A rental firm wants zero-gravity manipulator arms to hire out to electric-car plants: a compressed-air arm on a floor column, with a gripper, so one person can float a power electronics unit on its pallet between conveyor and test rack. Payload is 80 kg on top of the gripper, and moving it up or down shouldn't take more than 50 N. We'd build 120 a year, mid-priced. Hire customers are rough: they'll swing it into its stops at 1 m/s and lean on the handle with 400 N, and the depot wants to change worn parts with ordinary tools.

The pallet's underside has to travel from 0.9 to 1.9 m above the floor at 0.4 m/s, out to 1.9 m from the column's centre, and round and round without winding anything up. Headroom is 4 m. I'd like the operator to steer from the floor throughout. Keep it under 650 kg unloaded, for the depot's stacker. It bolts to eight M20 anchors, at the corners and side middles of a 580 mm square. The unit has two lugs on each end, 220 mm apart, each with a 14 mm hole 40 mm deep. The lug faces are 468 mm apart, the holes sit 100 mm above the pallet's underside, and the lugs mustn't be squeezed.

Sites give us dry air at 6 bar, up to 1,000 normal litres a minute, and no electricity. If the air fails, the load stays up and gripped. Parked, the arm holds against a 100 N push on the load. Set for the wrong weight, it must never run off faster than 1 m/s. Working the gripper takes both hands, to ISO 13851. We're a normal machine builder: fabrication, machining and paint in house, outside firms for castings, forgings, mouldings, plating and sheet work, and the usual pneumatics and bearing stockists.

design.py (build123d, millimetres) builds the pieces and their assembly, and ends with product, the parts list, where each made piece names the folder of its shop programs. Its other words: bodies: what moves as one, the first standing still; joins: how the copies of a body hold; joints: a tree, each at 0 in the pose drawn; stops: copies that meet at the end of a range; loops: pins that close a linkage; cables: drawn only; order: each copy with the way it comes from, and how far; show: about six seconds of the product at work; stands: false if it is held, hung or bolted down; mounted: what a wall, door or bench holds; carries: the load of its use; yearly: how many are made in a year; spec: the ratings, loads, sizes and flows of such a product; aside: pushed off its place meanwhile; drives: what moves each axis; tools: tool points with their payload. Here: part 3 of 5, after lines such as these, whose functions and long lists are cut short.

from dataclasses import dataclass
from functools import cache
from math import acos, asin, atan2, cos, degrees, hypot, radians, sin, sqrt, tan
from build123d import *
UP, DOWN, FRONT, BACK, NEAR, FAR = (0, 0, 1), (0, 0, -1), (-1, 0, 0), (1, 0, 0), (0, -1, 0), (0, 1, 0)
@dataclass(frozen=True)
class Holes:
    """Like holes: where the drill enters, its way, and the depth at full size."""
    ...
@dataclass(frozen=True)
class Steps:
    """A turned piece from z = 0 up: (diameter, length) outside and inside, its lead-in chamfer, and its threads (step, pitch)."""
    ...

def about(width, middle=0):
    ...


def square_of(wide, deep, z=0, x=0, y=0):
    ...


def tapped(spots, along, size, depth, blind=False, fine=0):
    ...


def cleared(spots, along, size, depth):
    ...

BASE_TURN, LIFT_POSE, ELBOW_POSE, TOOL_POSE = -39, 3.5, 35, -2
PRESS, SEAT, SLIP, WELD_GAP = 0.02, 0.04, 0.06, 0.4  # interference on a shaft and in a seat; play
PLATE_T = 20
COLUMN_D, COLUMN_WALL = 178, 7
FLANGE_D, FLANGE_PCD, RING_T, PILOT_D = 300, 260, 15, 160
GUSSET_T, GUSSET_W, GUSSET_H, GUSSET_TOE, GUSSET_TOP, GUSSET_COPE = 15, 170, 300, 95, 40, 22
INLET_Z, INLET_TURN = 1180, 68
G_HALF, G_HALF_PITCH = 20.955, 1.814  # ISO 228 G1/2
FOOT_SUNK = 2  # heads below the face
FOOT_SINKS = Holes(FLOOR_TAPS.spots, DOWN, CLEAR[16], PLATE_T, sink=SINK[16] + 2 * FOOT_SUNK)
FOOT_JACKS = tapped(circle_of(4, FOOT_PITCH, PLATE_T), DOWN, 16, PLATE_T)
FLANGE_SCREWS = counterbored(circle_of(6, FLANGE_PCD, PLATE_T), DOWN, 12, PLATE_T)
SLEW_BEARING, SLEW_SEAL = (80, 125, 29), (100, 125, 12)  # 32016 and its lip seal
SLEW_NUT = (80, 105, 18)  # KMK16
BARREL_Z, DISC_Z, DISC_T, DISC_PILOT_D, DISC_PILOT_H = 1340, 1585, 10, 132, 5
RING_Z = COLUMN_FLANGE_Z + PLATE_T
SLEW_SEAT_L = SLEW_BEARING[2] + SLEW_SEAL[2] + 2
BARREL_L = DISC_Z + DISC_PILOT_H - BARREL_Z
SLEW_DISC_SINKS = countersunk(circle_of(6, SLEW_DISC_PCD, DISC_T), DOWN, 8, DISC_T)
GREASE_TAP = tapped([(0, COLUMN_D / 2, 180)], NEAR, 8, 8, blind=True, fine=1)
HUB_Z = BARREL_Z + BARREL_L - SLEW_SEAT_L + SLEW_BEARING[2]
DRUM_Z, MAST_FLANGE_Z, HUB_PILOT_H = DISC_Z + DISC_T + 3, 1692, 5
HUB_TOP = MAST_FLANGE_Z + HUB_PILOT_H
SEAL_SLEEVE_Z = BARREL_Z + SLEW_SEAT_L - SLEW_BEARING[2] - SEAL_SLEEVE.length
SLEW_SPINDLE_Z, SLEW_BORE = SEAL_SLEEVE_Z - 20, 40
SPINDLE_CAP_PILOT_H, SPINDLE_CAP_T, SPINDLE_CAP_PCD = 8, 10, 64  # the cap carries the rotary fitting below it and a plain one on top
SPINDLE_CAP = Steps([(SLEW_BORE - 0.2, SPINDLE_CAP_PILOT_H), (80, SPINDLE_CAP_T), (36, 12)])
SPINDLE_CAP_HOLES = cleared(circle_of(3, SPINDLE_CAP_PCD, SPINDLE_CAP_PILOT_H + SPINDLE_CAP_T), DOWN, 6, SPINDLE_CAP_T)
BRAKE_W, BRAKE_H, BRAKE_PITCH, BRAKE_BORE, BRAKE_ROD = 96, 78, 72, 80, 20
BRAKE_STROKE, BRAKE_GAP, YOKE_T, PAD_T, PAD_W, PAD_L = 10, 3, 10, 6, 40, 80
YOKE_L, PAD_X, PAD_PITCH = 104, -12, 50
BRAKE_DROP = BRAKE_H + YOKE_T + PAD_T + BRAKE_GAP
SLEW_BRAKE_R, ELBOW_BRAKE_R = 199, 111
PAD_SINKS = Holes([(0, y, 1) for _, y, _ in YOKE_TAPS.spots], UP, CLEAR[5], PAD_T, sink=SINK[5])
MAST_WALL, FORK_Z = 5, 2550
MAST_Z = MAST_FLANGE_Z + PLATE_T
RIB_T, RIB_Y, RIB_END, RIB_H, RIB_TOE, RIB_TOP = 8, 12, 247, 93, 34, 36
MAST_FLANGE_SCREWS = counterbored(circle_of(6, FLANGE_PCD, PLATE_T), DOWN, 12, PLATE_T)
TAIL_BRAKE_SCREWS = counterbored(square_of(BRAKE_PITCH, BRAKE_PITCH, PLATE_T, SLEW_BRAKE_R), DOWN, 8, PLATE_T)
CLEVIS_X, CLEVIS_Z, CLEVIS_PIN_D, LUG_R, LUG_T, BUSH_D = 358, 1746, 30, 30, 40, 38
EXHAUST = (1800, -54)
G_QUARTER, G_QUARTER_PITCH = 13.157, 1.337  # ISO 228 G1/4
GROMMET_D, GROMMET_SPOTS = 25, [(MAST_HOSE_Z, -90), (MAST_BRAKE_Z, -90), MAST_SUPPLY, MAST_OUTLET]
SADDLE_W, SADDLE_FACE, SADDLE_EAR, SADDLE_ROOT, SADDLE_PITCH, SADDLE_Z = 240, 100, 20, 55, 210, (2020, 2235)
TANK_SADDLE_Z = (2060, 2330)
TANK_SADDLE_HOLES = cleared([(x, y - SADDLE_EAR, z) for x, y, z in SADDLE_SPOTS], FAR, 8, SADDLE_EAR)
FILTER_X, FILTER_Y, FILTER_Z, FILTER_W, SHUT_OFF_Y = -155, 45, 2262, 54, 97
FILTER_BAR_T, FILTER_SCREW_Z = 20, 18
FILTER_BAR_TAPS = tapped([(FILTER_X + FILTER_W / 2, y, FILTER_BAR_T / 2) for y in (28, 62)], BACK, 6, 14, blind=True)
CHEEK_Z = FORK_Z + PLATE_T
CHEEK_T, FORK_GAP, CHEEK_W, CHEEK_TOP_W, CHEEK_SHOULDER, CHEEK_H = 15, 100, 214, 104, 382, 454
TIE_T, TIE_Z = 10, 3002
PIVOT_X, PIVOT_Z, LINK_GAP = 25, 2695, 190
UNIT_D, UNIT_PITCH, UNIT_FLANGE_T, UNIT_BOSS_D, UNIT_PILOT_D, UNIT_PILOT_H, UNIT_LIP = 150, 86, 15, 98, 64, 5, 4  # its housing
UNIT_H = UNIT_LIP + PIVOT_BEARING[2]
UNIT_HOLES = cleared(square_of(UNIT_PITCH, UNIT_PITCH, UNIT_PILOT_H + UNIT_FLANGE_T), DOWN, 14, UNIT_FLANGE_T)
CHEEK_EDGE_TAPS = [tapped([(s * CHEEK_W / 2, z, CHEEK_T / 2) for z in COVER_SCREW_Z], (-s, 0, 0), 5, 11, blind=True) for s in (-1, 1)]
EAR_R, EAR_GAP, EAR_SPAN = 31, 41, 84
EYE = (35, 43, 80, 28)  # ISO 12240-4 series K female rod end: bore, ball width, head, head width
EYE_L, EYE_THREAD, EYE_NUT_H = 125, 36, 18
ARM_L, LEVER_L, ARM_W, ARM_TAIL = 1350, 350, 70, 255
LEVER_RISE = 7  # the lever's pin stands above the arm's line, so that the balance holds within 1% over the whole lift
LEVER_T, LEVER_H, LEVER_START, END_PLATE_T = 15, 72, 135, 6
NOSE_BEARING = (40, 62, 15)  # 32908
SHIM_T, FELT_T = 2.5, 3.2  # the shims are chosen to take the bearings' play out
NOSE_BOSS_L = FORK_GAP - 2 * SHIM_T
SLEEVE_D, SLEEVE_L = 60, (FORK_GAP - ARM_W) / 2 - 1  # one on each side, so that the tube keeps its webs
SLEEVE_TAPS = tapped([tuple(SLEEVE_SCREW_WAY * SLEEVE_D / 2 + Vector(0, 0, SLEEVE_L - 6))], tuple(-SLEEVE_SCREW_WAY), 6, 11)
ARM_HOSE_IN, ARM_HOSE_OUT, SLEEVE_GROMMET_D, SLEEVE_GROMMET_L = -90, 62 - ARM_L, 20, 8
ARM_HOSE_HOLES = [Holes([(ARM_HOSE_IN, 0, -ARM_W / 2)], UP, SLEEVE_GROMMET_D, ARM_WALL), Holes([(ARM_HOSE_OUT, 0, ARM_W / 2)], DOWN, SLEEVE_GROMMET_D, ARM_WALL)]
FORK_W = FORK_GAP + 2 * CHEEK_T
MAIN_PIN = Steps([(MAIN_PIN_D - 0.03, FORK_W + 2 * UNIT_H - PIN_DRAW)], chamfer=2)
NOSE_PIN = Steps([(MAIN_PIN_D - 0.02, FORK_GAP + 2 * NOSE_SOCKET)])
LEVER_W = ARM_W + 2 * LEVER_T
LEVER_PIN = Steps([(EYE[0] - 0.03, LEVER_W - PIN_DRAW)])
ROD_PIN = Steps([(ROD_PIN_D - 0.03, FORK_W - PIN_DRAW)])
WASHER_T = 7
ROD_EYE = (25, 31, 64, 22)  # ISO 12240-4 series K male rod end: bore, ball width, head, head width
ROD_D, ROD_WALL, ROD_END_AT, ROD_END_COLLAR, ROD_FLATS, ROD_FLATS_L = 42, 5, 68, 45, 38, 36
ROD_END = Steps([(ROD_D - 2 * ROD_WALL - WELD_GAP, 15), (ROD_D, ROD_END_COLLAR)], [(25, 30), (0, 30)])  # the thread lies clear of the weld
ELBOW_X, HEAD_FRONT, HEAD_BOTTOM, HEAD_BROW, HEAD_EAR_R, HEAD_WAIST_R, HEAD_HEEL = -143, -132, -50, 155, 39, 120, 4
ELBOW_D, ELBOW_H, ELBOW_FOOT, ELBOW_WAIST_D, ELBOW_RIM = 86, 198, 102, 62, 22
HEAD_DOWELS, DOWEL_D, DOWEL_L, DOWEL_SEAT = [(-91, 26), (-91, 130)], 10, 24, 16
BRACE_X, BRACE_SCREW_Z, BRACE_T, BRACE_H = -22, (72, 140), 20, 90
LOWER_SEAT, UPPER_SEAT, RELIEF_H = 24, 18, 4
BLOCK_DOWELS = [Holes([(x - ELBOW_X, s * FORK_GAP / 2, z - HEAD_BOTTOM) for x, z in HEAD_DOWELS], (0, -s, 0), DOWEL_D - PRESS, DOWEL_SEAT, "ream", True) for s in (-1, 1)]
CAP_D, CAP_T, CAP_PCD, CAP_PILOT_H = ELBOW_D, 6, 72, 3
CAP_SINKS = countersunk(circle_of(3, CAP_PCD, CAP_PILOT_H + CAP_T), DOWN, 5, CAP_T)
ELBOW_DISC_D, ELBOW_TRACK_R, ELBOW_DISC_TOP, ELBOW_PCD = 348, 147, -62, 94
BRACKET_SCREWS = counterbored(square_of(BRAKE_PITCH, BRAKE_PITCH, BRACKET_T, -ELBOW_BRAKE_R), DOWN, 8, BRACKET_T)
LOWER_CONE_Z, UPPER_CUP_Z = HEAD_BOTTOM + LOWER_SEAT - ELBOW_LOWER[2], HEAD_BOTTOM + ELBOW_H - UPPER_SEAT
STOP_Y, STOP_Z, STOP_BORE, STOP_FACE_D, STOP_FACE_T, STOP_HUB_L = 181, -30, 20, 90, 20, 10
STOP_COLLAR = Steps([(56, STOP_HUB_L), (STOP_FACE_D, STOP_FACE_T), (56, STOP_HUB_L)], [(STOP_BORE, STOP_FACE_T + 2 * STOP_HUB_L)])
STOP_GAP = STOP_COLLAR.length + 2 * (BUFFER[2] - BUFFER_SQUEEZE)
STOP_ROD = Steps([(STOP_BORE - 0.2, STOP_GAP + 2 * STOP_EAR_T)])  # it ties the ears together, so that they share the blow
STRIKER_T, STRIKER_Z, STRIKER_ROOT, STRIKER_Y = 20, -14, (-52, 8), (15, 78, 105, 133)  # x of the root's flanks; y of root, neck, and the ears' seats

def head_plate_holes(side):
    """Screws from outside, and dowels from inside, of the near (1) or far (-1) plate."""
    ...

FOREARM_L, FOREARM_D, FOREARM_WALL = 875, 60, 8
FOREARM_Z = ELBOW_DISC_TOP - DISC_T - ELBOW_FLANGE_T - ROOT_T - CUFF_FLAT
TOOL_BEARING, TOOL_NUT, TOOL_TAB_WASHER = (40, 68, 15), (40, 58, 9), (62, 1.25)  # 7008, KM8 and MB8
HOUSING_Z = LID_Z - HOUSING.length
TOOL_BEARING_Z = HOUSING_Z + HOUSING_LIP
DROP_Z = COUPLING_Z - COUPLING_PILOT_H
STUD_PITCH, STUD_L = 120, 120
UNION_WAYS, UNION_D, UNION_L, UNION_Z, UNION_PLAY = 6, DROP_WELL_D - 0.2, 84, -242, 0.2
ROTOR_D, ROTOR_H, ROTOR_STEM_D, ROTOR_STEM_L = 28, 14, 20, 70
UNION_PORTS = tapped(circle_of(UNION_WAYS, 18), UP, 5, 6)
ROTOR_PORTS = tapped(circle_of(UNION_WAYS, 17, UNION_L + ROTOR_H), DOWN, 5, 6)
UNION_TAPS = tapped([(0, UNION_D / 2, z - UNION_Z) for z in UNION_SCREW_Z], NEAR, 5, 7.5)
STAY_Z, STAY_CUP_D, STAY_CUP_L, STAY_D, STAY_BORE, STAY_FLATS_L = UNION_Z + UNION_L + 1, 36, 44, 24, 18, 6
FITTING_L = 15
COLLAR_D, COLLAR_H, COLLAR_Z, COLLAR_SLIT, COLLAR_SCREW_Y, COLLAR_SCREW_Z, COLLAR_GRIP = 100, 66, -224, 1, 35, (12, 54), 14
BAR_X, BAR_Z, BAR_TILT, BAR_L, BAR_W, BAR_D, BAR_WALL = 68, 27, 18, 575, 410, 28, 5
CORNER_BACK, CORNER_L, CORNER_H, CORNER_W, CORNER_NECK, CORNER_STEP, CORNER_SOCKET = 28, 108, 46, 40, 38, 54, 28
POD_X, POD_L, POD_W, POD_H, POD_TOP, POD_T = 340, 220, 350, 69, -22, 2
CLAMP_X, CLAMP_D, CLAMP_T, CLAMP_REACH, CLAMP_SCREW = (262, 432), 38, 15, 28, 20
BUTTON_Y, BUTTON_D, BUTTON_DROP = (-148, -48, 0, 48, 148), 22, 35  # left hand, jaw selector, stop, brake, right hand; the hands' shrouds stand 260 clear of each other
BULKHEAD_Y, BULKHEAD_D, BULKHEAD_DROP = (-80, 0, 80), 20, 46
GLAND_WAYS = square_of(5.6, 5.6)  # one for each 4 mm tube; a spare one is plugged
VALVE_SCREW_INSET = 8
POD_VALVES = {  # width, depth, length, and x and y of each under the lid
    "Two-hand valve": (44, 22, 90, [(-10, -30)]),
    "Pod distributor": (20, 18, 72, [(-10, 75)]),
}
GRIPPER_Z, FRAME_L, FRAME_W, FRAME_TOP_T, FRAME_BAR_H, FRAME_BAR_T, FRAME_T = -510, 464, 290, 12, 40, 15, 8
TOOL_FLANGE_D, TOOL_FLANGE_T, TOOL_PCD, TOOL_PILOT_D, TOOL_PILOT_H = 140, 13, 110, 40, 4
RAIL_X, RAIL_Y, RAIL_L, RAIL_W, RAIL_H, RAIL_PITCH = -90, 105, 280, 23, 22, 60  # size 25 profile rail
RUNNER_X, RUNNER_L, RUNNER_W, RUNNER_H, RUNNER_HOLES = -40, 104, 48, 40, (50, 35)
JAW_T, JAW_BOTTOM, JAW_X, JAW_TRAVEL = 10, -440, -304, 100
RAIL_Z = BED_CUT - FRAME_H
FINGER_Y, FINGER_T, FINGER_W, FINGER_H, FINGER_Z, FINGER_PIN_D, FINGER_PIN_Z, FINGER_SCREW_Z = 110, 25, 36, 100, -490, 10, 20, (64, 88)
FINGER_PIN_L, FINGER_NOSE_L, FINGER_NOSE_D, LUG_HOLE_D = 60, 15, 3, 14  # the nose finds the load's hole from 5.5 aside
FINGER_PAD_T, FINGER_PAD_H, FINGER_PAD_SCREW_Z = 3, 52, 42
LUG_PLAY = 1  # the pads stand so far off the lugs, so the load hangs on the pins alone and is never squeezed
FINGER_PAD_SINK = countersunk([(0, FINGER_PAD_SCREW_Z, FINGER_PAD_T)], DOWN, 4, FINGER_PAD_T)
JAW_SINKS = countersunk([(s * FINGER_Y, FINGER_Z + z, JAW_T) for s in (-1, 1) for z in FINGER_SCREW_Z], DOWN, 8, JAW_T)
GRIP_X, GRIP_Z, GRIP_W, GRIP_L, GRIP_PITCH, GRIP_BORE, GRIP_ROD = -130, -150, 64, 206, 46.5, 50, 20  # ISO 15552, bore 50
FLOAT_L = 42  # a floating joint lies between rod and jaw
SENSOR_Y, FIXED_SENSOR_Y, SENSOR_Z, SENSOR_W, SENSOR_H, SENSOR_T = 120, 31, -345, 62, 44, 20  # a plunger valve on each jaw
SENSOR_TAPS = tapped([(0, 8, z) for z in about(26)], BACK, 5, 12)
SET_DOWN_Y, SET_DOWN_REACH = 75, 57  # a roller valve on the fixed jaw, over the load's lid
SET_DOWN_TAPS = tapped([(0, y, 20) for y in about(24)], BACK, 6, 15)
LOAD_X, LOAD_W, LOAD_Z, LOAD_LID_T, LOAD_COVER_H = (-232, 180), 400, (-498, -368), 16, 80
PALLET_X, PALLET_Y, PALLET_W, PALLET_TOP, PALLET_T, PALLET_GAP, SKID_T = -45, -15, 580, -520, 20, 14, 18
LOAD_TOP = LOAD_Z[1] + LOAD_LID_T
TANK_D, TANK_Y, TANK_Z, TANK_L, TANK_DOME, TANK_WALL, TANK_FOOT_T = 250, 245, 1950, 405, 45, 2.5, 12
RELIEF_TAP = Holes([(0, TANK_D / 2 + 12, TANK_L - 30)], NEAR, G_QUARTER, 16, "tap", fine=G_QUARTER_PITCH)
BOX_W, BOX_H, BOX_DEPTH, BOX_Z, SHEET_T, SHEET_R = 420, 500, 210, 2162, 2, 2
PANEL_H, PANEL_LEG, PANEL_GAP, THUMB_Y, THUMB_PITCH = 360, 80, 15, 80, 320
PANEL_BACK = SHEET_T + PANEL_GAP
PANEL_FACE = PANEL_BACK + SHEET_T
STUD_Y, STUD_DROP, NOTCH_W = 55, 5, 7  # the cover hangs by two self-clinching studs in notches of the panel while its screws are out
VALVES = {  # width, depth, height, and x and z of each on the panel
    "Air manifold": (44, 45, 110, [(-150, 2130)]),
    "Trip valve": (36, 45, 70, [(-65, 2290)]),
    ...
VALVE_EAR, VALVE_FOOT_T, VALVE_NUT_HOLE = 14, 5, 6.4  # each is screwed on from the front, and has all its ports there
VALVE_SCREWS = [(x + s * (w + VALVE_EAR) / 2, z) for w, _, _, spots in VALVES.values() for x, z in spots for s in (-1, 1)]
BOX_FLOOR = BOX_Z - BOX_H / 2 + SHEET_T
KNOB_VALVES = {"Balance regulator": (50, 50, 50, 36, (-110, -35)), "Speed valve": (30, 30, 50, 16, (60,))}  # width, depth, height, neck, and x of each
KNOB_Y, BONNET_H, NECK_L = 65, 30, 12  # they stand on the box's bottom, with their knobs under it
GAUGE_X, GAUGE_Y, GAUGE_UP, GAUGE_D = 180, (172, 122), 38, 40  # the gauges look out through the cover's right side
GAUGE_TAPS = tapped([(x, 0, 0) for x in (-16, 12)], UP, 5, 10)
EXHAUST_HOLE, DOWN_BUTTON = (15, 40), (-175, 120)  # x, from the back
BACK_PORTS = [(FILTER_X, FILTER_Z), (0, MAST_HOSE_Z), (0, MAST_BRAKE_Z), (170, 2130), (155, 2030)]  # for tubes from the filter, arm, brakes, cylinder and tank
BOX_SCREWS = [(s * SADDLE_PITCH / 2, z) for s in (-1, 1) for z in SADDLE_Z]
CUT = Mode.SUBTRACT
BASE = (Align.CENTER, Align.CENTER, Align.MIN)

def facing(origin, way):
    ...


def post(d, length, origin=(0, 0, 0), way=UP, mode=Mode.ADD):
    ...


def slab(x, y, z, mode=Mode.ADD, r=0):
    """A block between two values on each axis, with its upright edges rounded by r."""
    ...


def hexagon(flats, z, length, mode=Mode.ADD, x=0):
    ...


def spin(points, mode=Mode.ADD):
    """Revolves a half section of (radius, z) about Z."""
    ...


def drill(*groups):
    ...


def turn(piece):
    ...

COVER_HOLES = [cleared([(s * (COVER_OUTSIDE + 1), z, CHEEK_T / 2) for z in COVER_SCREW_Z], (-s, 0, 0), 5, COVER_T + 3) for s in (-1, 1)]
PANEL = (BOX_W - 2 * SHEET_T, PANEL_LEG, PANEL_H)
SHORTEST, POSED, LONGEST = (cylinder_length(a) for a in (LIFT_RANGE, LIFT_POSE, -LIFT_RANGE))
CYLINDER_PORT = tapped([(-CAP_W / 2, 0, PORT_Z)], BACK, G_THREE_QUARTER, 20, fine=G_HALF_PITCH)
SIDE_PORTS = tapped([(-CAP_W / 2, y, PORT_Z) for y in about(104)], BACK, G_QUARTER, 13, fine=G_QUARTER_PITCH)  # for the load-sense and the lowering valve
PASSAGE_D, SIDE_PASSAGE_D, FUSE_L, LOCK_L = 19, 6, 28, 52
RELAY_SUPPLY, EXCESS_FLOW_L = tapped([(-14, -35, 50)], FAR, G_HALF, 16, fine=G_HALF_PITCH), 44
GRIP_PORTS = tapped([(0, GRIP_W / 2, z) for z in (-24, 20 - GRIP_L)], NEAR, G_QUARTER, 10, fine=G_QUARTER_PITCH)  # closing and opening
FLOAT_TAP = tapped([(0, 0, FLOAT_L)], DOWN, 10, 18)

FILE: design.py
@cache
def make_floating_joint():
    with BuildPart() as part:
        post(10, 14, way=DOWN)
        hexagon(17, 0, 6)
        post(34, 24, (0, 0, 6))
        hexagon(19, 30, FLOAT_L - 30)
        drill(FLOAT_TAP)
    return part.part


# ======== Air supply and valves: envelopes with proposed sizes and fixing holes

TANK_TAPS = tapped([(x, SADDLE_FACE - TANK_Y, z - TANK_Z) for x in about(SADDLE_PITCH) for z in TANK_SADDLE_Z], FAR, 8, TANK_FOOT_T)
TANK_PORTS = [(BACK_PORTS[4][0], -30, z - TANK_Z) for z in (BACK_PORTS[4][1], 2150)]  # in, and out to the relay


@cache
def make_air_tank():
    with BuildPart() as part:
        for z in TANK_SADDLE_Z:
            slab(about(SADDLE_W), (SADDLE_FACE - TANK_Y, SADDLE_FACE - TANK_Y + TANK_FOOT_T), about(24, z - TANK_Z))
            slab(about(140), (SADDLE_FACE - TANK_Y, -60), about(6, z - TANK_Z))
        for x, y, z in TANK_PORTS:
            slab((TANK_D / 2 - 8, x + 12), about(24), about(24, z))
            post(20, -y, (x, y, z), FAR)
        with Locations((0, 0, 0), (0, 0, TANK_L)):
            Torus(TANK_D / 2 - 2, 4)  # the seams of its domes
        post(18, 22, (0, 0, 4 - TANK_DOME), DOWN)
        post(24, RELIEF_TAP.depth, RELIEF_TAP.spots[0], NEAR)
        for inset, mode in ((0, Mode.ADD), (TANK_WALL, CUT)):
            r, dome = TANK_D / 2 - inset, TANK_DOME - inset
            with BuildSketch(Plane.XZ):
                with BuildLine():
                    for z, s in ((0, -1), (TANK_L, 1)):
                        knuckle = (r - 16, z + s * (23 - inset / 2))
                        TangentArc((r, z), knuckle, tangent=(0, s))
                        TangentArc((0, z + s * dome), knuckle, tangent=(1, 0))
                    Line((r, 0), (r, TANK_L))
                    Line((0, -dome), (0, TANK_L + dome))
                make_face()
            revolve(axis=Axis.Z, mode=mode)
        for x, y, z in TANK_PORTS:
            post(12, 8 - y, (x, y, z), FAR, CUT)
            post(9, 50, (x, 0, z), FRONT, CUT)
        drill(TANK_TAPS, RELIEF_TAP)
    return part.part


@cache
def make_relief_valve():
    with BuildPart() as part:
        post(G_QUARTER, 10, way=DOWN)
        hexagon(17, 0, 12)
        spin([(0, 12), (7.5, 12), (7.5, 38), (4, 42), (0, 42)])
        post(6, 30, (0, 0, -10), mode=CUT)
    return part.part


@cache
def make_grommet():
    hole, bore, wall = GROMMET_D / 2, GROMMET_D / 2 - 2, MAST_WALL + 1.4
    with BuildPart() as part:
        spin([(bore, 2), (hole + 2, 2), (hole + 2.5, 0), (hole, 0), (hole, -wall), (hole + 1, -wall), (hole - 0.5, -wall - 3), (bore, -wall - 3)])
    return part.part


FILTER_H, NON_RETURN_L, FILTER_SENSE_PORT = 64, 44, (0, -35, 23)
FILTER_OUTLET = tapped([(0, -27, 0)], FAR, G_HALF, 16, fine=G_HALF_PITCH)
FILTER_SCREWS = cleared([(-FILTER_W / 2, y - FILTER_Y, FILTER_SCREW_Z) for _, y, _ in FILTER_BAR_TAPS.spots], BACK, 6, FILTER_W)


@cache
def make_filter_regulator():
    """The body of the filter regulator, with the shut-off valve beside it."""
    valve = SHUT_OFF_Y - FILTER_Y
    with BuildPart() as part:
        slab(about(FILTER_W), (-27, valve + 22), about(FILTER_H))
        post(20, 14, (0, valve, -FILTER_H / 2), DOWN)
        post(22, 38, (-FILTER_W / 2, valve, 0), FRONT)
        post(9, 8, FILTER_SENSE_PORT, FAR)
        drill(FILTER_SCREWS, FILTER_OUTLET)
    return part.part


@cache
def make_non_return_valve():
    with BuildPart() as part:
        post(G_HALF, 12, way=DOWN)
        hexagon(24, 0, 10)
        post(22, NON_RETURN_L)
    return part.part


@cache
def make_filter_bowl():
    with BuildPart() as part:
        spin([(0, -90), (5, -90), (5, -78), (16, -76), (22, -66), (22, 0), (19, 0), (19, -65), (14, -73), (0, -73)])
    return part.part


@cache
def make_valve_knob():
    with BuildPart() as part:
        spin([(0, 0), (19, 0), (22, 3), (22, 38), (17, 45), (0, 45)])
        with PolarLocations(23, 12):
            Cylinder(2.5, 100, mode=CUT)
    return part.part


STOP_VALVE_INLET = tapped([(0, -30, 32)], FAR, G_HALF, 16, fine=G_HALF_PITCH)
STOP_VALVE_HEAD = tapped([(0, 0, 58)], DOWN, BUTTON_D, 14, fine=1)


@cache
def make_stop_valve():
    """Its outlet is screwed into the column along -z; y is up, where it vents."""
    with BuildPart() as part:
        post(G_HALF, 20, way=DOWN)
        hexagon(27, 0, 8)
        slab(about(46), about(60), (8, STOP_VALVE_HEAD.spots[0][2]), r=4)
        post(22, 30, (0, 30, 32), FAR)
        drill(STOP_VALVE_INLET, STOP_VALVE_HEAD)
    return part.part


@cache
def make_inlet_fitting():
    with BuildPart() as part:
        post(G_HALF, 14, way=DOWN)
        hexagon(27, 0, 9)
        post(14, 34)
        post(9, 48, (0, 0, -14), mode=CUT)
    return part.part


@cache
def make_supply_fitting(length):
    """For 12 mm tube; the rotary one has its turning sleeve drawn as one with it"""
    with BuildPart() as part:
        post(G_HALF, 12, way=DOWN)
        hexagon(24, 0, 10)
        post(22, length)
        post(9, length + 12, (0, 0, -12), mode=CUT)
        post(12, 20, (0, 0, length), DOWN, CUT)
    return part.part


EXHAUST_PORT = (-18, 0, 11)


@cache
def make_exhaust_valve():
    """It is screwed in along -z; y is up."""
    with BuildPart() as part:
        post(G_QUARTER, 14, way=DOWN)
        slab(about(20), (-14, 14), (0, 22))
        post(14, 24, (0, -14, 11), NEAR)
        post(12, 8, EXHAUST_PORT, BACK)
    return part.part


@cache
def make_exhaust_silencer():
    with BuildPart() as part:
        hexagon(15, 0, 8)
        spin([(0, 8), (7, 8), (6, 34), (0, 34)])
    return part.part


SIZES = {name: sizes[:3] for name, sizes in (VALVES | KNOB_VALVES | POD_VALVES).items()}
PORT_L = 10


def port_rows(*rows, pitch=18, y=0):
    """Ports for 4 mm tube, one or two in a row, from the top down."""
    return {way: (pitch * (k - (len(row) - 1) / 2), y + pitch * ((len(rows) - 1) / 2 - j), 4) for j, row in enumerate(rows) for k, way in enumerate(row)}


THREE_WAY = port_rows(["pilot"], ["in"], ["out", "branch"])
PORTS = {  # x, y and tube of each; a branch is a second fitting on the port before it, and is plugged where no tube comes
    "Air manifold": {"in": (0, 42, 12), "tank": (0, -42, 12), "exhaust": (-9, 18, 6), "trip": (9, 18, 6), **port_rows(["load"], ["empty", "gauge"], y=-9)},
    "Trip valve": {"pilot": (0, 24, 4), "in": (0, 2, 6), "out": (0, -22, 6)},
    "Control manifold": {"pod": (0, 27, 6), "in": (0, 9, 6), **port_rows(["lock"], ["brakes"], y=-18)},
    "Tube connector": {"cores": (0, -34, 12), "supply": (-9, 36, 6), "open": (9, 36, 4),
                       **port_rows(["release", "release branch"], ["gripped", "standing"], ["run", "run branch"], pitch=16, y=4)},
    "Load valve": port_rows(["set"], ["in", "empty"], ["loaded", "branch"], ["reset"]),
    "Grip delay valve": port_rows(["in"], ["out"]),
    "Pilot valve": THREE_WAY,
    "Inhibit valve": port_rows(["pilot"], ["in", "branch"], ["out"]),
    "Run valve": THREE_WAY,
    "Shuttle valve": port_rows(["first"], ["out", "branch"], ["second"], pitch=16),
    "Balance regulator": port_rows(["in", "out"], pitch=24),
    "Speed valve": port_rows(["in"], ["out"], pitch=24),
    "Two-hand valve": port_rows(["left"], ["out"], ["right"], pitch=28),
    "Pod distributor": port_rows(["left"], ["in"], ["brake"], ["right"], pitch=16),
}


def valve_feet(name):
    return cleared([(x, 0, VALVE_FOOT_T) for x in about(SIZES[name][0] + VALVE_EAR)], DOWN, 5, VALVE_FOOT_T)


def valve_taps(name):
    return tapped([(0, y, 0) for y in about(SIZES[name][2] - 2 * VALVE_SCREW_INSET)], UP, 5, 10)


def valve_body(name):
    """A valve has its back at z = 0; its push-in ports look out along z."""
    wide, deep, high = SIZES[name]
    slab(about(wide), about(high), (0, deep), r=3)
    for x, y, d in PORTS[name].values():
        post(d + 6, PORT_L, (x, y, deep))
        post(d, PORT_L - 2, (x, y, deep + 2), mode=CUT)


@cache
def make_valve(name):
    with BuildPart() as part:
        valve_body(name)
        slab(about(SIZES[name][0] + 2 * VALVE_EAR), about(20), (0, VALVE_FOOT_T), r=3)
        drill(valve_feet(name))
    return part.part


@cache
def make_pod_valve(name):
    with BuildPart() as part:
        valve_body(name)
        drill(valve_taps(name))
    return part.part


def neck_of(name):
    """Where the bonnet of a valve with a knob stands on the box's bottom."""
    _, deep, high = SIZES[name]
    return Vector(0, -high / 2 - BONNET_H, deep / 2)


@cache
def make_knob_valve(name):
    neck = KNOB_VALVES[name][3]
    with BuildPart() as part:
        valve_body(name)
        post(neck + 10, BONNET_H, neck_of(name), FAR)
        post(neck, NECK_L, neck_of(name), NEAR)
        post(neck - 3, NECK_L + 24, neck_of(name), NEAR)
    return part.part


GAUGE_PORT = (-12, 0, GAUGE_UP + 20)


@cache
def make_gauge():
    """It stands on z = 0, and its dial looks along x."""
    with BuildPart() as part:
        slab((-24, 20), about(20), (0, 12))
        slab((-24, 0), about(20), (0, GAUGE_UP + 10))
        post(10, PORT_L, GAUGE_PORT, DOWN)
        post(GAUGE_D, 26, (0, 0, GAUGE_UP), BACK)
        drill(GAUGE_TAPS)
    return part.part


@cache
def make_union_body():
    with BuildPart() as part:
        turn(Steps([(UNION_D, UNION_L)], [(0, UNION_L - ROTOR_STEM_L - 1), (ROTOR_STEM_D + SLIP, ROTOR_STEM_L + 1)]))
        drill(UNION_PORTS, UNION_TAPS)
    return part.part


@cache
def make_union_rotor():
    """Its bearings, seals and ways are left out"""
    with BuildPart() as part:
        post(ROTOR_STEM_D, ROTOR_STEM_L + ROTOR_H, (0, 0, UNION_L - ROTOR_STEM_L))
        post(ROTOR_D - SLIP, ROTOR_H - UNION_PLAY, (0, 0, UNION_L + UNION_PLAY))
        drill(ROTOR_PORTS)
    return part.part


@cache
def make_union_fitting():
    with BuildPart() as part:
        post(5, 4, way=DOWN)
        post(8, FITTING_L)
        post(4, FITTING_L, (0, 0, 2), mode=CUT)
        post(2.5, 6, (0, 0, -4), mode=CUT)
    return part.part


@cache
def make_push_button(head):
    with BuildPart() as part:
        spin([(0, -14), (BUTTON_D / 2, -14), (BUTTON_D / 2, 0), (14.5, 0), (14.5, 7), (head / 2, 7.5), (head / 2, 12), (head / 2 - 3, 15), (0, 15)])
    return part.part


@cache
def make_shrouded_button():
    """Only a finger reaches down into its shroud."""
    with BuildPart() as part:
        spin([(0, -14), (BUTTON_D / 2, -14), (BUTTON_D / 2, 0), (17, 0), (18, 18), (15, 18), (14, 5), (11, 5), (11, 8), (0, 8)])
    return part.part


@cache
def make_selector_head():
    with BuildPart() as part:
        spin([(0, -14), (BUTTON_D / 2, -14), (BUTTON_D / 2, 0), (14.5, 0), (14.5, 7), (11, 7.5), (11, 10), (0, 10)])
        slab(about(7), about(22), (10, 22), r=3)
    return part.part


BUTTON_PORTS = {"in": (0, 6, -52), "out": (0, -6, -52)}
SELECTOR_PORTS = {"in": (7, -6, -52), "grip": (-7, -6, -52), "release": (7, 6, -52), "branch": (-7, 6, -52)}


def panel_valve(ports):
    slab(about(32), about(32), (-44, 0), r=3)
    post(BUTTON_D, 14, way=DOWN, mode=CUT)
    for port in ports.values():
        post(9, 8, port)


@cache
def make_button_valve():
    with BuildPart() as part:
        panel_valve(BUTTON_PORTS)
    return part.part


@cache
def make_selector_valve():
    with BuildPart() as part:
        panel_valve(SELECTOR_PORTS)
    return part.part


@cache
def make_tube_gland():
    with BuildPart() as part:
        post(BULKHEAD_D, 12, way=DOWN)
        hexagon(24, 0, 5)
        spin([(0, 5), (11, 5), (11, 16), (8.5, 20), (0, 20)])
        drill(Holes([(x, y, 20) for x, y, _ in GLAND_WAYS], DOWN, 4.4, 32))
    return part.part


SENSOR_PORTS = [(SENSOR_T / 2, y, SENSOR_H / 2 + 8) for y in (42, 54)]
SET_DOWN_PORTS = {"in": (12, 8, 42), "out": (12, -8, 42)}


@cache
def make_part_sensor(reach):
    """A plunger valve on a jaw. The load holds its plunger in by 5 of 10 mm; it switches after 2."""
    with BuildPart() as part:
        slab((0, SENSOR_T), (0, SENSOR_W), about(SENSOR_H), r=2)
        for port in SENSOR_PORTS:
            post(9, 8, port, DOWN)
        post(10, reach, (0, SENSOR_PORTS[0][1], -15), BACK)
        drill(SENSOR_TAPS)
    return part.part


@cache
def make_set_down_valve():
    """Its roller touches the lid of a hanging load. When the load stands, the pins sink up to 4 in its lugs; the valve opens after 2."""
    with BuildPart() as part:
        slab((0, 24), about(40), (6, 34), r=2)
        slab((24, SET_DOWN_REACH), about(6), (7, 11))
        post(12, 10, (SET_DOWN_REACH, -5, 6), FAR)
        for port in SET_DOWN_PORTS.values():
            post(9, 8, port, DOWN)
        drill(SET_DOWN_TAPS)
    return part.part


# ======== The load

LEFT_LUG, RIGHT_LUG = JAW_X + FINGER_T + FINGER_PAD_T + LUG_PLAY, FRAME_L / 2 - JAW_T - FINGER_T - FINGER_PAD_T - LUG_PLAY
LOAD_PORTS = [(-48, -420), (28, -420), (132, -432)]
LOAD_BOSSES = [(-206, -385), (-195, -484), (-115, -484), (-92, -395), (-92, -470), (-10, -390), (-10, -470), (72, -390), (72, -445), (152, -385)]
LOAD_FEET = [(x, s * (LOAD_W / 2 - 5)) for x in (LOAD_X[0] - 18, LOAD_X[1] + 4) for s in (-1, 1)]


@cache
def make_load_housing():
    (left, right), (low, high), front = LOAD_X, LOAD_Z, -LOAD_W / 2
    pin = FINGER_Z + FINGER_PIN_Z
    with BuildPart() as part:
        slab(LOAD_X, about(LOAD_W), LOAD_Z, r=12)
        for x, y in LOAD_FEET:
            slab(about(40, x), about(36, y), (PALLET_TOP, low + 22), r=8)
            post(16, high - low - 10, (x + (14 if x < 0 else -4), y, low))
        for y in (-FINGER_Y, FINGER_Y):
            slab((LEFT_LUG, RIGHT_LUG), about(40, y), about(44, pin))
        for y in (-160, -60, 0, 60, 160):
            slab((left - 14, right), about(8, y), (low + 10, high - 8))
        post(84, 6, (-153, front, -432), NEAR)
        post(50, 12, (-153, front, -432), NEAR)
        with Locations(*[facing((x, front, z), NEAR) for x, z in LOAD_BOSSES]):
            Cylinder(12, 14, align=BASE)
            Cylinder(4.5, 14, align=BASE, mode=CUT)
        for x, z in LOAD_PORTS:
            slab(about(52, x), (front - 20, front), about(40, z))
            slab(about(30, x), (front - 20, front - 4), about(16, z), CUT)
        slab((left + 6, right - 6), about(LOAD_W - 12), (low + 30, high), CUT, r=8)
        for y in (-FINGER_Y, FINGER_Y):
            for x, way in ((LEFT_LUG, BACK), (RIGHT_LUG, FRONT)):
                post(LUG_HOLE_D, 40, (x, y, pin - (LUG_HOLE_D - FINGER_PIN_D) / 2 + 0.02), way, CUT)
    return part.part


@cache
def make_load_lid():
    with BuildPart() as part:
        slab(LOAD_X, about(LOAD_W), (LOAD_Z[1], LOAD_TOP), r=12)
        for x, y in [(LOAD_X[1] - 8, -190), (-10, -192), (LOAD_X[1] - 8, 190)]:
            post(14, 18, (x, y, LOAD_TOP))
    return part.part


@cache
def make_load_cover():
    low, top = LOAD_TOP, LOAD_TOP + LOAD_COVER_H
    with BuildPart() as part:
        with BuildSketch(Plane.XY.offset(low)) as plan:
            Polygon((2, -183), (162, -183), (162, -60), (140, -60), (140, 150), (-100, 150), (-100, 40), (-78, 40), (-78, -132), (2, -132), align=None)
            fillet(plan.vertices(), 8)
        extrude(amount=LOAD_COVER_H)
        fillet(part.edges().group_by(Axis.Z)[-1], 4)
        slab((-100, -70), (-120, 30), (low, low + 24), r=6)
        slab((-68, 22), (-105, 35), (low + 20, top), CUT, r=6)
        slab((70, 130), (-135, -105), (top - 5, top + 38), r=6)
        slab((75, 112), (-60, 20), (top - 5, top + 22), r=6)
        for x, y in ((46, 138), (116, 58), (-90, 138), (148, -125), (60, -90)):
            post(14, 28, (x, y, top - 6))
    return part.part


@cache
def make_load_plug():
    with BuildPart() as part:
        slab(about(44), (-18, 0), about(42))
        post(22, 10, (0, -18, 0), FAR, CUT)
        post(10, 16, way=NEAR)
    return part.part


PALLET_NOTCH = (-100, 40)


@cache
def make_pallet_deck():
    front = PALLET_Y - PALLET_W / 2
    with BuildPart() as part:
        slab(about(PALLET_W, PALLET_X), about(PALLET_W, PALLET_Y), (PALLET_TOP - PALLET_T, PALLET_TOP), r=10)
        for x in (PALLET_NOTCH[0] - 30, PALLET_NOTCH[1] + 30):
            slab(about(60, x), (front, front + 30), (PALLET_TOP, PALLET_TOP + 12))
        for x, y, _ in square_of(PALLET_W - 70, PALLET_W - 70, 0, PALLET_X, PALLET_Y):
            post(12, PALLET_T, (x, y, PALLET_TOP), DOWN, CUT)
    return part.part


@cache
def make_pallet_skid():
    top, front = PALLET_TOP - PALLET_T - PALLET_GAP, PALLET_Y - PALLET_W / 2
    with BuildPart() as part:
        slab(about(PALLET_W, PALLET_X), about(PALLET_W, PALLET_Y), (top - SKID_T, top), r=10)
        slab(about(PALLET_W - 140, PALLET_X), about(PALLET_W - 160, PALLET_Y), (top - SKID_T, top), CUT, r=20)
        slab(PALLET_NOTCH, (front, front + 30), (top - SKID_T, top), CUT)
        for x in (PALLET_NOTCH[0] - 28, PALLET_NOTCH[1] + 28):
            slab(about(56, x), (front, front + 30), (top, top + PALLET_GAP - 4))
        for x, y, _ in square_of(PALLET_W - 110, PALLET_W - 110, 0, PALLET_X, PALLET_Y):
            post(28, PALLET_GAP, (x, y, top))
    return part.part


# ======== Where everything stands

STAND, FLIP, HALF_TURN = Rot(90, 0, 0), Rot(180, 0, 0), Rot(0, 0, 180)
FLOOR = Rot(0, 0, BASE_TURN)
ARM = Pos(PIVOT_X, 0, PIVOT_Z) * Rot(0, LIFT_POSE, 0)
ROD = Pos(0, 0, LINK_GAP) * ARM
LEVER = ARM * Pos(LEVER_L, 0, LEVER_RISE)
BARREL_AT = Pos(CLEVIS_X, 0, CLEVIS_Z) * Rot(0, degrees(asin((LEVER.position.X - CLEVIS_X) / POSED)), 0)
PISTON = BARREL_AT * Pos(0, 0, POSED)
HEAD = Pos((ARM * Pos(-ARM_L, 0, 0)).position)
FORK_TOP_PIN, HEAD_TOP_PIN = Pos(ROD.position), HEAD * Pos(0, 0, LINK_GAP)
ELBOW = HEAD * Pos(ELBOW_X, 0, 0)
FOREARM = ELBOW * Rot(0, 0, ELBOW_POSE)
TIP = FOREARM * Pos(-FOREARM_L, 0, FOREARM_Z)
TOOL = Pos(TIP.position) * Rot(0, 0, TOOL_POSE)
BAR = TOOL * Pos(BAR_X, 0, COLLAR_Z + BAR_Z) * Rot(0, BAR_TILT, 0)
GRIPPER = TOOL * Pos(0, 0, GRIPPER_Z)


def seats(place, holes, out=0):
    """Where the screws of these holes bear: on the counterbore's floor, or out above the mouth."""
    return [place * facing(Vector(spot) + Vector(holes.along) * (holes.counterbore[1] - out), -Vector(holes.along)) for spot in holes.spots]


def both_sides(place, y):
    """On the near and the far side, y from the middle, with z outward."""
    return [place * turned * Pos(0, -y, 0) * STAND for turned in (Location(), HALF_TURN)]


def across(place, length):
    """A pin or plate along y, centred."""
    return place * Pos(0, length / 2, 0) * STAND


def upright(origin, way):
    """z along a level way, and y up."""
    return Plane(origin, x_dir=Vector(UP).cross(Vector(way)), z_dir=way).location


def on_mast(z, turn):
    return Rot(0, 0, turn) * upright((COLUMN_D / 2, 0, z), BACK)


def in_box(x, back, z):
    """So far from the box's back, with z toward its front and y up."""
    return Pos(x, -SADDLE_FACE - back, z) * STAND


FOOT_AT = FLOOR * Pos(0, 0, PLATE_T)
COLUMN_FLANGE_AT = FLOOR * Pos(0, 0, RING_Z) * Rot(0, 0, 30) * FLIP
SLEW_DISC_AT = FLOOR * Pos(0, 0, DISC_Z)
SLEW_BARREL_AT, SPINDLE_CAP_AT = FLOOR * Pos(0, 0, BARREL_Z), Pos(0, 0, HUB_TOP - SPINDLE_CAP_PILOT_H)
ROTARY_FITTING_AT, SUPPLY_FITTING_AT = SPINDLE_CAP_AT * FLIP, SPINDLE_CAP_AT * Pos(0, 0, SPINDLE_CAP.length)
STOP_VALVE_AT = on_mast(INLET_Z, INLET_TURN)
SLEW_BEARINGS_AT = [Pos(0, 0, HUB_Z - SLEW_BEARING[2]), Pos(0, 0, BARREL_Z + SLEW_SEAT_L) * FLIP]
MAST_FLANGE_AT = Pos(0, 0, MAST_FLANGE_Z)
CHEEKS_AT = [Pos(0, y, CHEEK_Z) * STAND for y in (-FORK_GAP / 2, FORK_W / 2)]
COVERS_AT = both_sides(Pos(0, 0, CHEEK_Z), FORK_GAP / 2)
UNITS_AT, PIVOT_BEARINGS_AT = both_sides(Pos(ARM.position), FORK_W / 2 - UNIT_PILOT_H), both_sides(ARM, FORK_W / 2 + UNIT_LIP)
FUSE_AT, SENSE_AT, LOWERING_AT = (BARREL_AT * upright(spot, FRONT) for spot in CYLINDER_PORT.spots + SIDE_PORTS.spots)
LOCK_AT = FUSE_AT * Pos(0, 0, FUSE_L)
RELAY_AT = LOCK_AT * Pos(0, 0, LOCK_L)
EXCESS_FLOW_AT = seats(RELAY_AT, RELAY_SUPPLY)[0]
ROD_ENDS_AT = [ROD * Pos(-ARM_L / 2, 0, 0) * facing((s * (ARM_L / 2 - ROD_END_AT), 0, 0), (s, 0, 0)) for s in (1, -1)]
TANK_SADDLES_AT = [Pos(0, 0, z - PLATE_T / 2) for z in TANK_SADDLE_Z]
TANK_AT, FILTER_AT = Pos(0, TANK_Y, TANK_Z), Pos(FILTER_X, FILTER_Y, FILTER_Z)
VALVES_AT = {name: [in_box(x, PANEL_FACE, z) for x, z in spots] for name, (*_, spots) in VALVES.items()}
KNOB_VALVES_AT = {name: [in_box(x, KNOB_Y, BOX_FLOOR) * Pos(-neck_of(name)) for x in places] for name, (*_, places) in KNOB_VALVES.items()}
NECK_NUTS_AT = {name: [in_box(x, KNOB_Y, BOX_FLOOR - SHEET_T) * STAND for x in places] for name, (*_, places) in KNOB_VALVES.items()}
GAUGES_AT = [Pos(GAUGE_X, -SADDLE_FACE - back, BOX_FLOOR) for back in GAUGE_Y]
EXHAUST_HOLE_AT = Pos(EXHAUST_HOLE[0], -SADDLE_FACE - EXHAUST_HOLE[1], BOX_FLOOR)

DOWN_BUTTON_AT = in_box(*DOWN_BUTTON, BOX_FLOOR - SHEET_T) * STAND
THUMBS = [(s, z) for s in (-1, 1) for z in about(THUMB_PITCH, BOX_Z)]
SLEW_BRAKE_AT = MAST_FLANGE_AT * Pos(SLEW_BRAKE_R, 0, 0)
BRACKET_AT = ELBOW * Pos(0, 0, ELBOW_DISC_TOP + BRAKE_DROP)
ELBOW_BRAKE_AT = BRACKET_AT * Pos(-ELBOW_BRAKE_R, 0, 0)
NOSE_BEARINGS_AT = both_sides(ARM * Pos(-ARM_L, 0, 0), NOSE_BOSS_L / 2 - NOSE_BEARING[2])
NEAR_PLATE_AT, FAR_PLATE_AT = HEAD * Pos(0, -FORK_GAP / 2, 0) * STAND, HEAD * Pos(0, FORK_W / 2, 0) * STAND
BLOCK_AT = ELBOW * Pos(0, 0, HEAD_BOTTOM)
CAP_AT = BLOCK_AT * Pos(0, 0, ELBOW_H - CAP_PILOT_H)
LOWER_BEARING_AT, UPPER_BEARING_AT = BLOCK_AT * Pos(0, 0, LOWER_SEAT) * FLIP, ELBOW * Pos(0, 0, UPPER_CUP_Z)
STOP_AT = ELBOW * upright((0, STOP_Y, STOP_Z), BACK)
STOP_ENDS_AT = [STOP_AT * turned * Pos(0, 0, STOP_ROD.length / 2) for turned in (Location(), FLIP)]
ELBOW_DISC_AT = FOREARM * Pos(0, 0, ELBOW_DISC_TOP - DISC_T)
TOOL_BEARINGS_AT = [TIP * Pos(0, 0, TOOL_BEARING_Z + k * TOOL_BEARING[2]) for k in range(2)]
HOUSING_AT, DROP_AT, COLLAR_AT = TIP * Pos(0, 0, HOUSING_Z), TOOL * Pos(0, 0, DROP_Z), TOOL * Pos(0, 0, COLLAR_Z)
UNION_AT, ROTOR_AT, STAY_AT = TOOL * Pos(0, 0, UNION_Z), TIP * Pos(0, 0, UNION_Z), TIP * Pos(0, 0, STAY_Z)
CORNERS_AT = [across(BAR * Pos(x, y, 0) * turned, CORNER_W) for y in about(BAR_W) for x, turned in ((0, Location()), (BAR_L, HALF_TURN))]
CLAMPS_AT = [BAR * upright((x + s * CLAMP_T / 2, s * BAR_W / 2, 0), (-s, 0, 0)) for s in (-1, 1) for x in CLAMP_X]
POD_AT = BAR * Pos(POD_X, 0, POD_TOP)
BUTTONS_AT = [POD_AT * upright((POD_L / 2, y, -BUTTON_DROP), BACK) for y in BUTTON_Y]
BULKHEADS_AT = [POD_AT * upright((-POD_L / 2, y, -BULKHEAD_DROP), FRONT) for y in BULKHEAD_Y]
POD_VALVES_AT = {name: [POD_AT * Pos(x, y, -POD_T) * FLIP for x, y in spots] for name, (*_, spots) in POD_VALVES.items()}
ROCKER_AT = GRIPPER * Pos(0, 0, -TOOL_PILOT_H)
STUDS_AT = [GRIPPER * Pos(*spot) for spot in square_of(STUD_PITCH, STUD_PITCH)]
FIXED_X = FRAME_L / 2 - JAW_T
FIXED_JAW_AT, SLIDING_JAW_AT, HANGER_AT = GRIPPER * upright((FIXED_X, 0, 0), BACK), GRIPPER * upright((JAW_X, 0, 0), FRONT), GRIPPER * upright((GRIP_X, 0, 0), FRONT)
GRIP_AT = HANGER_AT * Pos(0, GRIP_Z, 0)
CLOSING_AT, OPENING_AT = (Pos((GRIP_AT * Pos(*spot)).position) * Rot(0, 0, TOOL_POSE + turn) for spot, turn in zip(GRIP_PORTS.spots, (0, 180)))
SENSOR_AT, FIXED_SENSOR_AT = GRIPPER * Pos(JAW_X, SENSOR_Y, SENSOR_Z), GRIPPER * Pos(FIXED_X, FIXED_SENSOR_Y, SENSOR_Z) * HALF_TURN
SET_DOWN_AT = GRIPPER * Pos(FIXED_X, SET_DOWN_Y, LOAD_TOP) * HALF_TURN
SET_DOWN_WASHERS_AT = seats(SET_DOWN_AT, SET_DOWN_TAPS, JAW_T)
RAILS_AT, RUNNERS_AT = ([GRIPPER * Pos(x, s * RAIL_Y, RAIL_Z) * FLIP for s in (-1, 1)] for x in (RAIL_X, RUNNER_X))
BRACE_Y = (FRAME_T - FRAME_W / 2, FRAME_W / 2)


def pinned(place, ball, *more):
    """The pin of a levelling eye, clamped between two plates, and any more washers of its kind."""
    washers = [*both_sides(place, FORK_W / 2), *more]
    return {"Rod pin": [across(place, ROD_PIN.length)], ball: [place * STAND], "Rod spacer": both_sides(place, ROD_EYE[1] / 2),
            "Rod washer": washers, "Pin screw": [w * Pos(0, 0, WASHER_T) for w in washers]}


def brake_ram(place):
    ram = place * Pos(0, 0, -BRAKE_H - YOKE_T)
    pad = ram * Pos(PAD_X, 0, -PAD_T)
    return {"Brake ram": [ram], "Brake pad": [pad], "Pad screw": seats(pad, PAD_SINKS)}


def fingers(jaw, x, turned):
    at = [GRIPPER * Pos(x, s * FINGER_Y, FINGER_Z) * turned for s in (-1, 1)]
    pads = [f * upright((FINGER_T, 0, 0), BACK) for f in at]
    return {"Jaw finger": at, "Finger pin": [f * facing((4, 0, FINGER_PIN_Z), BACK) for f in at], "Finger pad": pads,
            "Finger pad screw": [s for p in pads for s in seats(p, FINGER_PAD_SINK)], "Finger screw": seats(jaw, JAW_SINKS)}


PLACES = {
    "column": {
        "Floor plate": [FLOOR],
        "Foot plate": [FOOT_AT],
        "Foot screw": seats(FOOT_AT, FOOT_SINKS, -FOOT_SUNK),
        "Jack screw": seats(FOOT_AT, FOOT_JACKS),
        "Column tube": [Pos(0, 0, 2 * PLATE_T) * Rot(0, 0, INLET_TURN)],
        "Gusset": [across(FOOT_AT * Rot(0, 0, 45 + 90 * k) * Pos(COLUMN_D / 2, 0, PLATE_T), GUSSET_T) for k in range(4)],
        "Column flange": [COLUMN_FLANGE_AT],
        "Stop valve": [STOP_VALVE_AT],
        "Stop button": seats(STOP_VALVE_AT, STOP_VALVE_HEAD),
        "Inlet fitting": seats(STOP_VALVE_AT, STOP_VALVE_INLET),
        "Flange screw": seats(COLUMN_FLANGE_AT, FLANGE_SCREWS),
        "Flange ring": [FLOOR * Pos(0, 0, RING_Z) * Rot(0, 0, 30)],
        "Slew barrel": [SLEW_BARREL_AT],
        "Grease nipple": seats(SLEW_BARREL_AT, GREASE_TAP),
        "Slew cup": SLEW_BEARINGS_AT,
        "Slew seal": [Pos(0, 0, BARREL_Z + BARREL_L) * FLIP, Pos(0, 0, BARREL_Z)],
        "Slew disc": [SLEW_DISC_AT],
        "Slew disc screw": seats(SLEW_DISC_AT, SLEW_DISC_SINKS),
    },
    "mast": {
        "Slew hub": [Pos(0, 0, HUB_Z)],
        "Flange ring": [MAST_FLANGE_AT * Pos(0, 0, -RING_T)],
        "Slew spindle": [Pos(0, 0, SLEW_SPINDLE_Z)],
        "Spindle cap": [SPINDLE_CAP_AT],
        "Spindle cap screw": seats(SPINDLE_CAP_AT, SPINDLE_CAP_HOLES),
        "Rotary fitting": [ROTARY_FITTING_AT],
        "Supply fitting": [SUPPLY_FITTING_AT],
        "Slew cone": SLEW_BEARINGS_AT,
        "Seal sleeve": [Pos(0, 0, SEAL_SLEEVE_Z)],
        "Slew nut": [Pos(0, 0, SEAL_SLEEVE_Z - SLEW_NUT[2])],
        "Mast flange": [MAST_FLANGE_AT],
        "Flange screw": seats(MAST_FLANGE_AT, MAST_FLANGE_SCREWS),
        "Mast tube": [Pos(0, 0, MAST_Z)],
        "Mast rib": [Pos(0, y, MAST_Z) * STAND for y in (-RIB_Y, RIB_Y + RIB_T)],
        "Clevis lug": [across(Pos(BARREL_AT.position), LUG_T)],
        "Clevis bush": [across(Pos(BARREL_AT.position), LUG_T)],
        "Box saddle": [Pos(0, 0, z - PLATE_T / 2) * HALF_TURN for z in SADDLE_Z],
        "Tank saddle": TANK_SADDLES_AT,
        "Filter bracket": [Pos(0, 0, FILTER_Z + FILTER_SCREW_Z - FILTER_BAR_T / 2)],
        "Fork base": [Pos(0, 0, FORK_Z)],
        "Fork cheek": CHEEKS_AT,
        "Fork tie": [Pos(0, 0, TIE_Z)],
        "Pivot housing": UNITS_AT,
        "Pivot outer ring": PIVOT_BEARINGS_AT,
        "Unit screw": [s for at in UNITS_AT for s in seats(at, UNIT_HOLES)],
        **pinned(FORK_TOP_PIN, "Left-hand inner ring"),
        "Cover washer": [s for at in CHEEKS_AT for holes in CHEEK_EDGE_TAPS for s in seats(at, holes)],
        "Fork cover": COVERS_AT,
        "Cover screw": [s for c in COVERS_AT for holes in COVER_HOLES for s in seats(c, holes, -0.58)],
        "Brake cylinder": [SLEW_BRAKE_AT],
        "Slew brake screw": seats(MAST_FLANGE_AT, TAIL_BRAKE_SCREWS),
        "Air tank": [TANK_AT],
        "Relief valve": seats(TANK_AT, RELIEF_TAP),
        "Grommet": [on_mast(*spot) for spot in GROMMET_SPOTS],
        "Tank screw": [s for at in TANK_SADDLES_AT for s in seats(at, TANK_SADDLE_HOLES)],
        "Filter regulator": [FILTER_AT],
        "Non-return valve": seats(FILTER_AT, FILTER_OUTLET),
        "Filter bowl": [FILTER_AT * Pos(0, 0, -FILTER_H / 2)],
        "Valve knob": [FILTER_AT * Pos(0, 0, FILTER_H / 2), facing((FILTER_X - FILTER_W / 2 - 38, SHUT_OFF_Y, FILTER_Z), FRONT)],
        "Filter screw": seats(FILTER_AT, FILTER_SCREWS),
        "Exhaust valve": [on_mast(*EXHAUST)],
        "Exhaust silencer": [on_mast(*EXHAUST) * facing((0, 14, 11), FAR)],
        "Box body": [in_box(0, 0, BOX_Z)],
        "Panel spacer": [in_box(x, SHEET_T, z) for x, z in BOX_SCREWS],
        "Valve panel": [Plane((0, -SADDLE_FACE - PANEL_BACK, BOX_Z), x_dir=UP, z_dir=NEAR).location],
        "Clinch nut": [facing((s * (PANEL[0] / 2 - SHEET_T), -SADDLE_FACE - THUMB_Y, z), (-s, 0, 0)) for s, z in THUMBS],
        **VALVES_AT,
        "Valve nut": [in_box(x, PANEL_BACK, z) * FLIP for x, z in VALVE_SCREWS],
        "Valve screw": [s for name, spots in VALVES_AT.items() for at in spots for s in seats(at, valve_feet(name))],
        **KNOB_VALVES_AT,
        "Regulator nut": NECK_NUTS_AT["Balance regulator"],
        "Speed valve nut": NECK_NUTS_AT["Speed valve"],
        "Push button": [DOWN_BUTTON_AT],
        "Button valve": [DOWN_BUTTON_AT * Pos(0, 0, -SHEET_T)],
        "Pressure gauge": GAUGES_AT,
        "Gauge screw": [s for at in GAUGES_AT for s in seats(at, GAUGE_TAPS, SHEET_T)],
        "Box grommet": [in_box(x, -1, z) for x, z in BACK_PORTS],
        "Sleeve grommet": [EXHAUST_HOLE_AT * Pos(0, 0, -(SLEEVE_GROMMET_L + SHEET_T) / 2)],
        "Box screw": [in_box(x, PANEL_FACE, z) for x, z in BOX_SCREWS],
        "Box cover": [Plane((0, -SADDLE_FACE - BOX_DEPTH, BOX_Z), x_dir=UP, z_dir=FAR).location],
        "Cover stud": [facing((s * BOX_W / 2, -SADDLE_FACE - STUD_Y, BOX_Z + PANEL_H / 2 - STUD_DROP), (-s, 0, 0)) for s in (-1, 1)],
        "Thumb screw": [facing((s * BOX_W / 2, -SADDLE_FACE - THUMB_Y, z), (s, 0, 0)) for s, z in THUMBS],
    },
    "slew brake": brake_ram(SLEW_BRAKE_AT),
    "cylinder": {
        "Lift cylinder": [BARREL_AT],
        "Load-sense valve": [SENSE_AT],
        "Lowering valve": [LOWERING_AT],
        "Speed fuse": [FUSE_AT],
        "Lock valve": [LOCK_AT],
        "Pilot relay": [RELAY_AT],
        "Excess-flow valve": [EXCESS_FLOW_AT],
        "Clevis pin": [across(BARREL_AT, EAR_SPAN)],
        "Rod washer": both_sides(BARREL_AT, EAR_SPAN / 2)[1:],
        "Pin screw": both_sides(BARREL_AT, EAR_SPAN / 2 + WASHER_T)[1:],
    },
    "piston": {
        "Piston rod": [PISTON],
        "Cylinder eye nut": [PISTON * Pos(0, 0, -EYE_L - EYE_NUT_H)],
        "Cylinder eye": [PISTON * STAND],
    },
    "main arm": {
        "Arm tube": [ARM],
        "Pivot sleeve": both_sides(ARM, ARM_W / 2),
        "Nose boss": [across(ARM * Pos(-ARM_L, 0, 0), NOSE_BOSS_L)],
        "Lever plate": [LEVER * Pos(0, y, 0) * STAND for y in (-ARM_W / 2, ARM_W / 2 + LEVER_T)],
        "Arm end plate": [ARM * upright((ARM_TAIL, 0, 0), BACK)],
        "Sleeve grommet": [s for holes in ARM_HOSE_HOLES for s in seats(ARM, holes, -SLEEVE_GROMMET_L)],
        "Nose cup": NOSE_BEARINGS_AT,
        "Main pin": [across(ARM, MAIN_PIN.length)],
        "Sleeve set screw": [s for at in both_sides(ARM, ARM_W / 2) for s in seats(at, SLEEVE_TAPS, -0.015)],
        "Pivot spacer": both_sides(ARM, ARM_W / 2 + SLEEVE_L),
        "Pivot inner ring": PIVOT_BEARINGS_AT,
        "Rod washer": both_sides(ARM, FORK_W / 2 + UNIT_H),
        "Lever pin": [across(LEVER, LEVER_PIN.length)],
        "Cylinder inner ring": [LEVER * STAND],
        "Lever spacer": both_sides(LEVER, EYE[1] / 2),
        "Lever washer": both_sides(LEVER, LEVER_W / 2),
        "Pin screw": both_sides(ARM, FORK_W / 2 + UNIT_H + WASHER_T) + both_sides(LEVER, LEVER_W / 2 + WASHER_T),
    },
    "levelling rod": {
        "Levelling tube": [ROD * Pos(-ARM_L / 2, 0, 0) * STAND],
        "Left-hand end": [ROD_ENDS_AT[0] * Pos(0, 0, -ROD_END.length)],
        "Left-hand nut": ROD_ENDS_AT[:1],
        "Left-hand eye": [ROD * HALF_TURN * STAND],
        "Threaded end": [ROD_ENDS_AT[1] * Pos(0, 0, -ROD_END.length)],
        "Levelling nut": ROD_ENDS_AT[1:],
        "Levelling eye": [ROD * Pos(-ARM_L, 0, 0) * STAND],
    },
    "head": {
        "Near head plate": [NEAR_PLATE_AT],
        "Far head plate": [FAR_PLATE_AT],
        "Elbow barrel": [BLOCK_AT],
        "Elbow block": [BLOCK_AT],
        "Brake bracket": [BRACKET_AT],
        "Head brace": [HEAD * Pos(BRACE_X, 0, sum(BRACE_SCREW_Z) / 2)],
        "Head dowel": [s for holes in BLOCK_DOWELS for s in seats(BLOCK_AT, holes, -DOWEL_SEAT)],
        "Head screw": seats(NEAR_PLATE_AT, head_plate_holes(1)[0]) + seats(FAR_PLATE_AT, head_plate_holes(-1)[0]),
        "Nose pin": [across(HEAD, NOSE_PIN.length)],
        "Nose cone": NOSE_BEARINGS_AT,
        "Nose shim": both_sides(HEAD, NOSE_BOSS_L / 2),
        "Nose felt": both_sides(HEAD, FORK_GAP / 2 - FELT_T),
        "Nose pin screw": both_sides(HEAD, FORK_W / 2),
        **pinned(HEAD_TOP_PIN, "Levelling inner ring", *STOP_ENDS_AT),
        "Lower elbow cup": [LOWER_BEARING_AT],
        "Upper elbow cup": [UPPER_BEARING_AT],
        "Elbow seal": [BLOCK_AT],
        "Elbow cap": [CAP_AT],
        "Cap screw": seats(CAP_AT, CAP_SINKS),
        "Elbow striker": [ELBOW * Pos(0, 0, STRIKER_Z)],
        "Stop ear": [STOP_AT * Pos(0, 0, z) for z in (-STOP_ROD.length / 2, STOP_GAP / 2)],
        "Stop rod": [STOP_AT * Pos(0, 0, -STOP_ROD.length / 2)],
        "Stop collar": [STOP_AT * Pos(0, 0, -STOP_COLLAR.length / 2)],
        "Stop buffer": [STOP_AT * turned * Pos(0, 0, STOP_COLLAR.length / 2) for turned in (Location(), FLIP)],
        "Brake cylinder": [ELBOW_BRAKE_AT],
        "Elbow brake screw": seats(BRACKET_AT, BRACKET_SCREWS),
    },
    "elbow brake": brake_ram(ELBOW_BRAKE_AT),
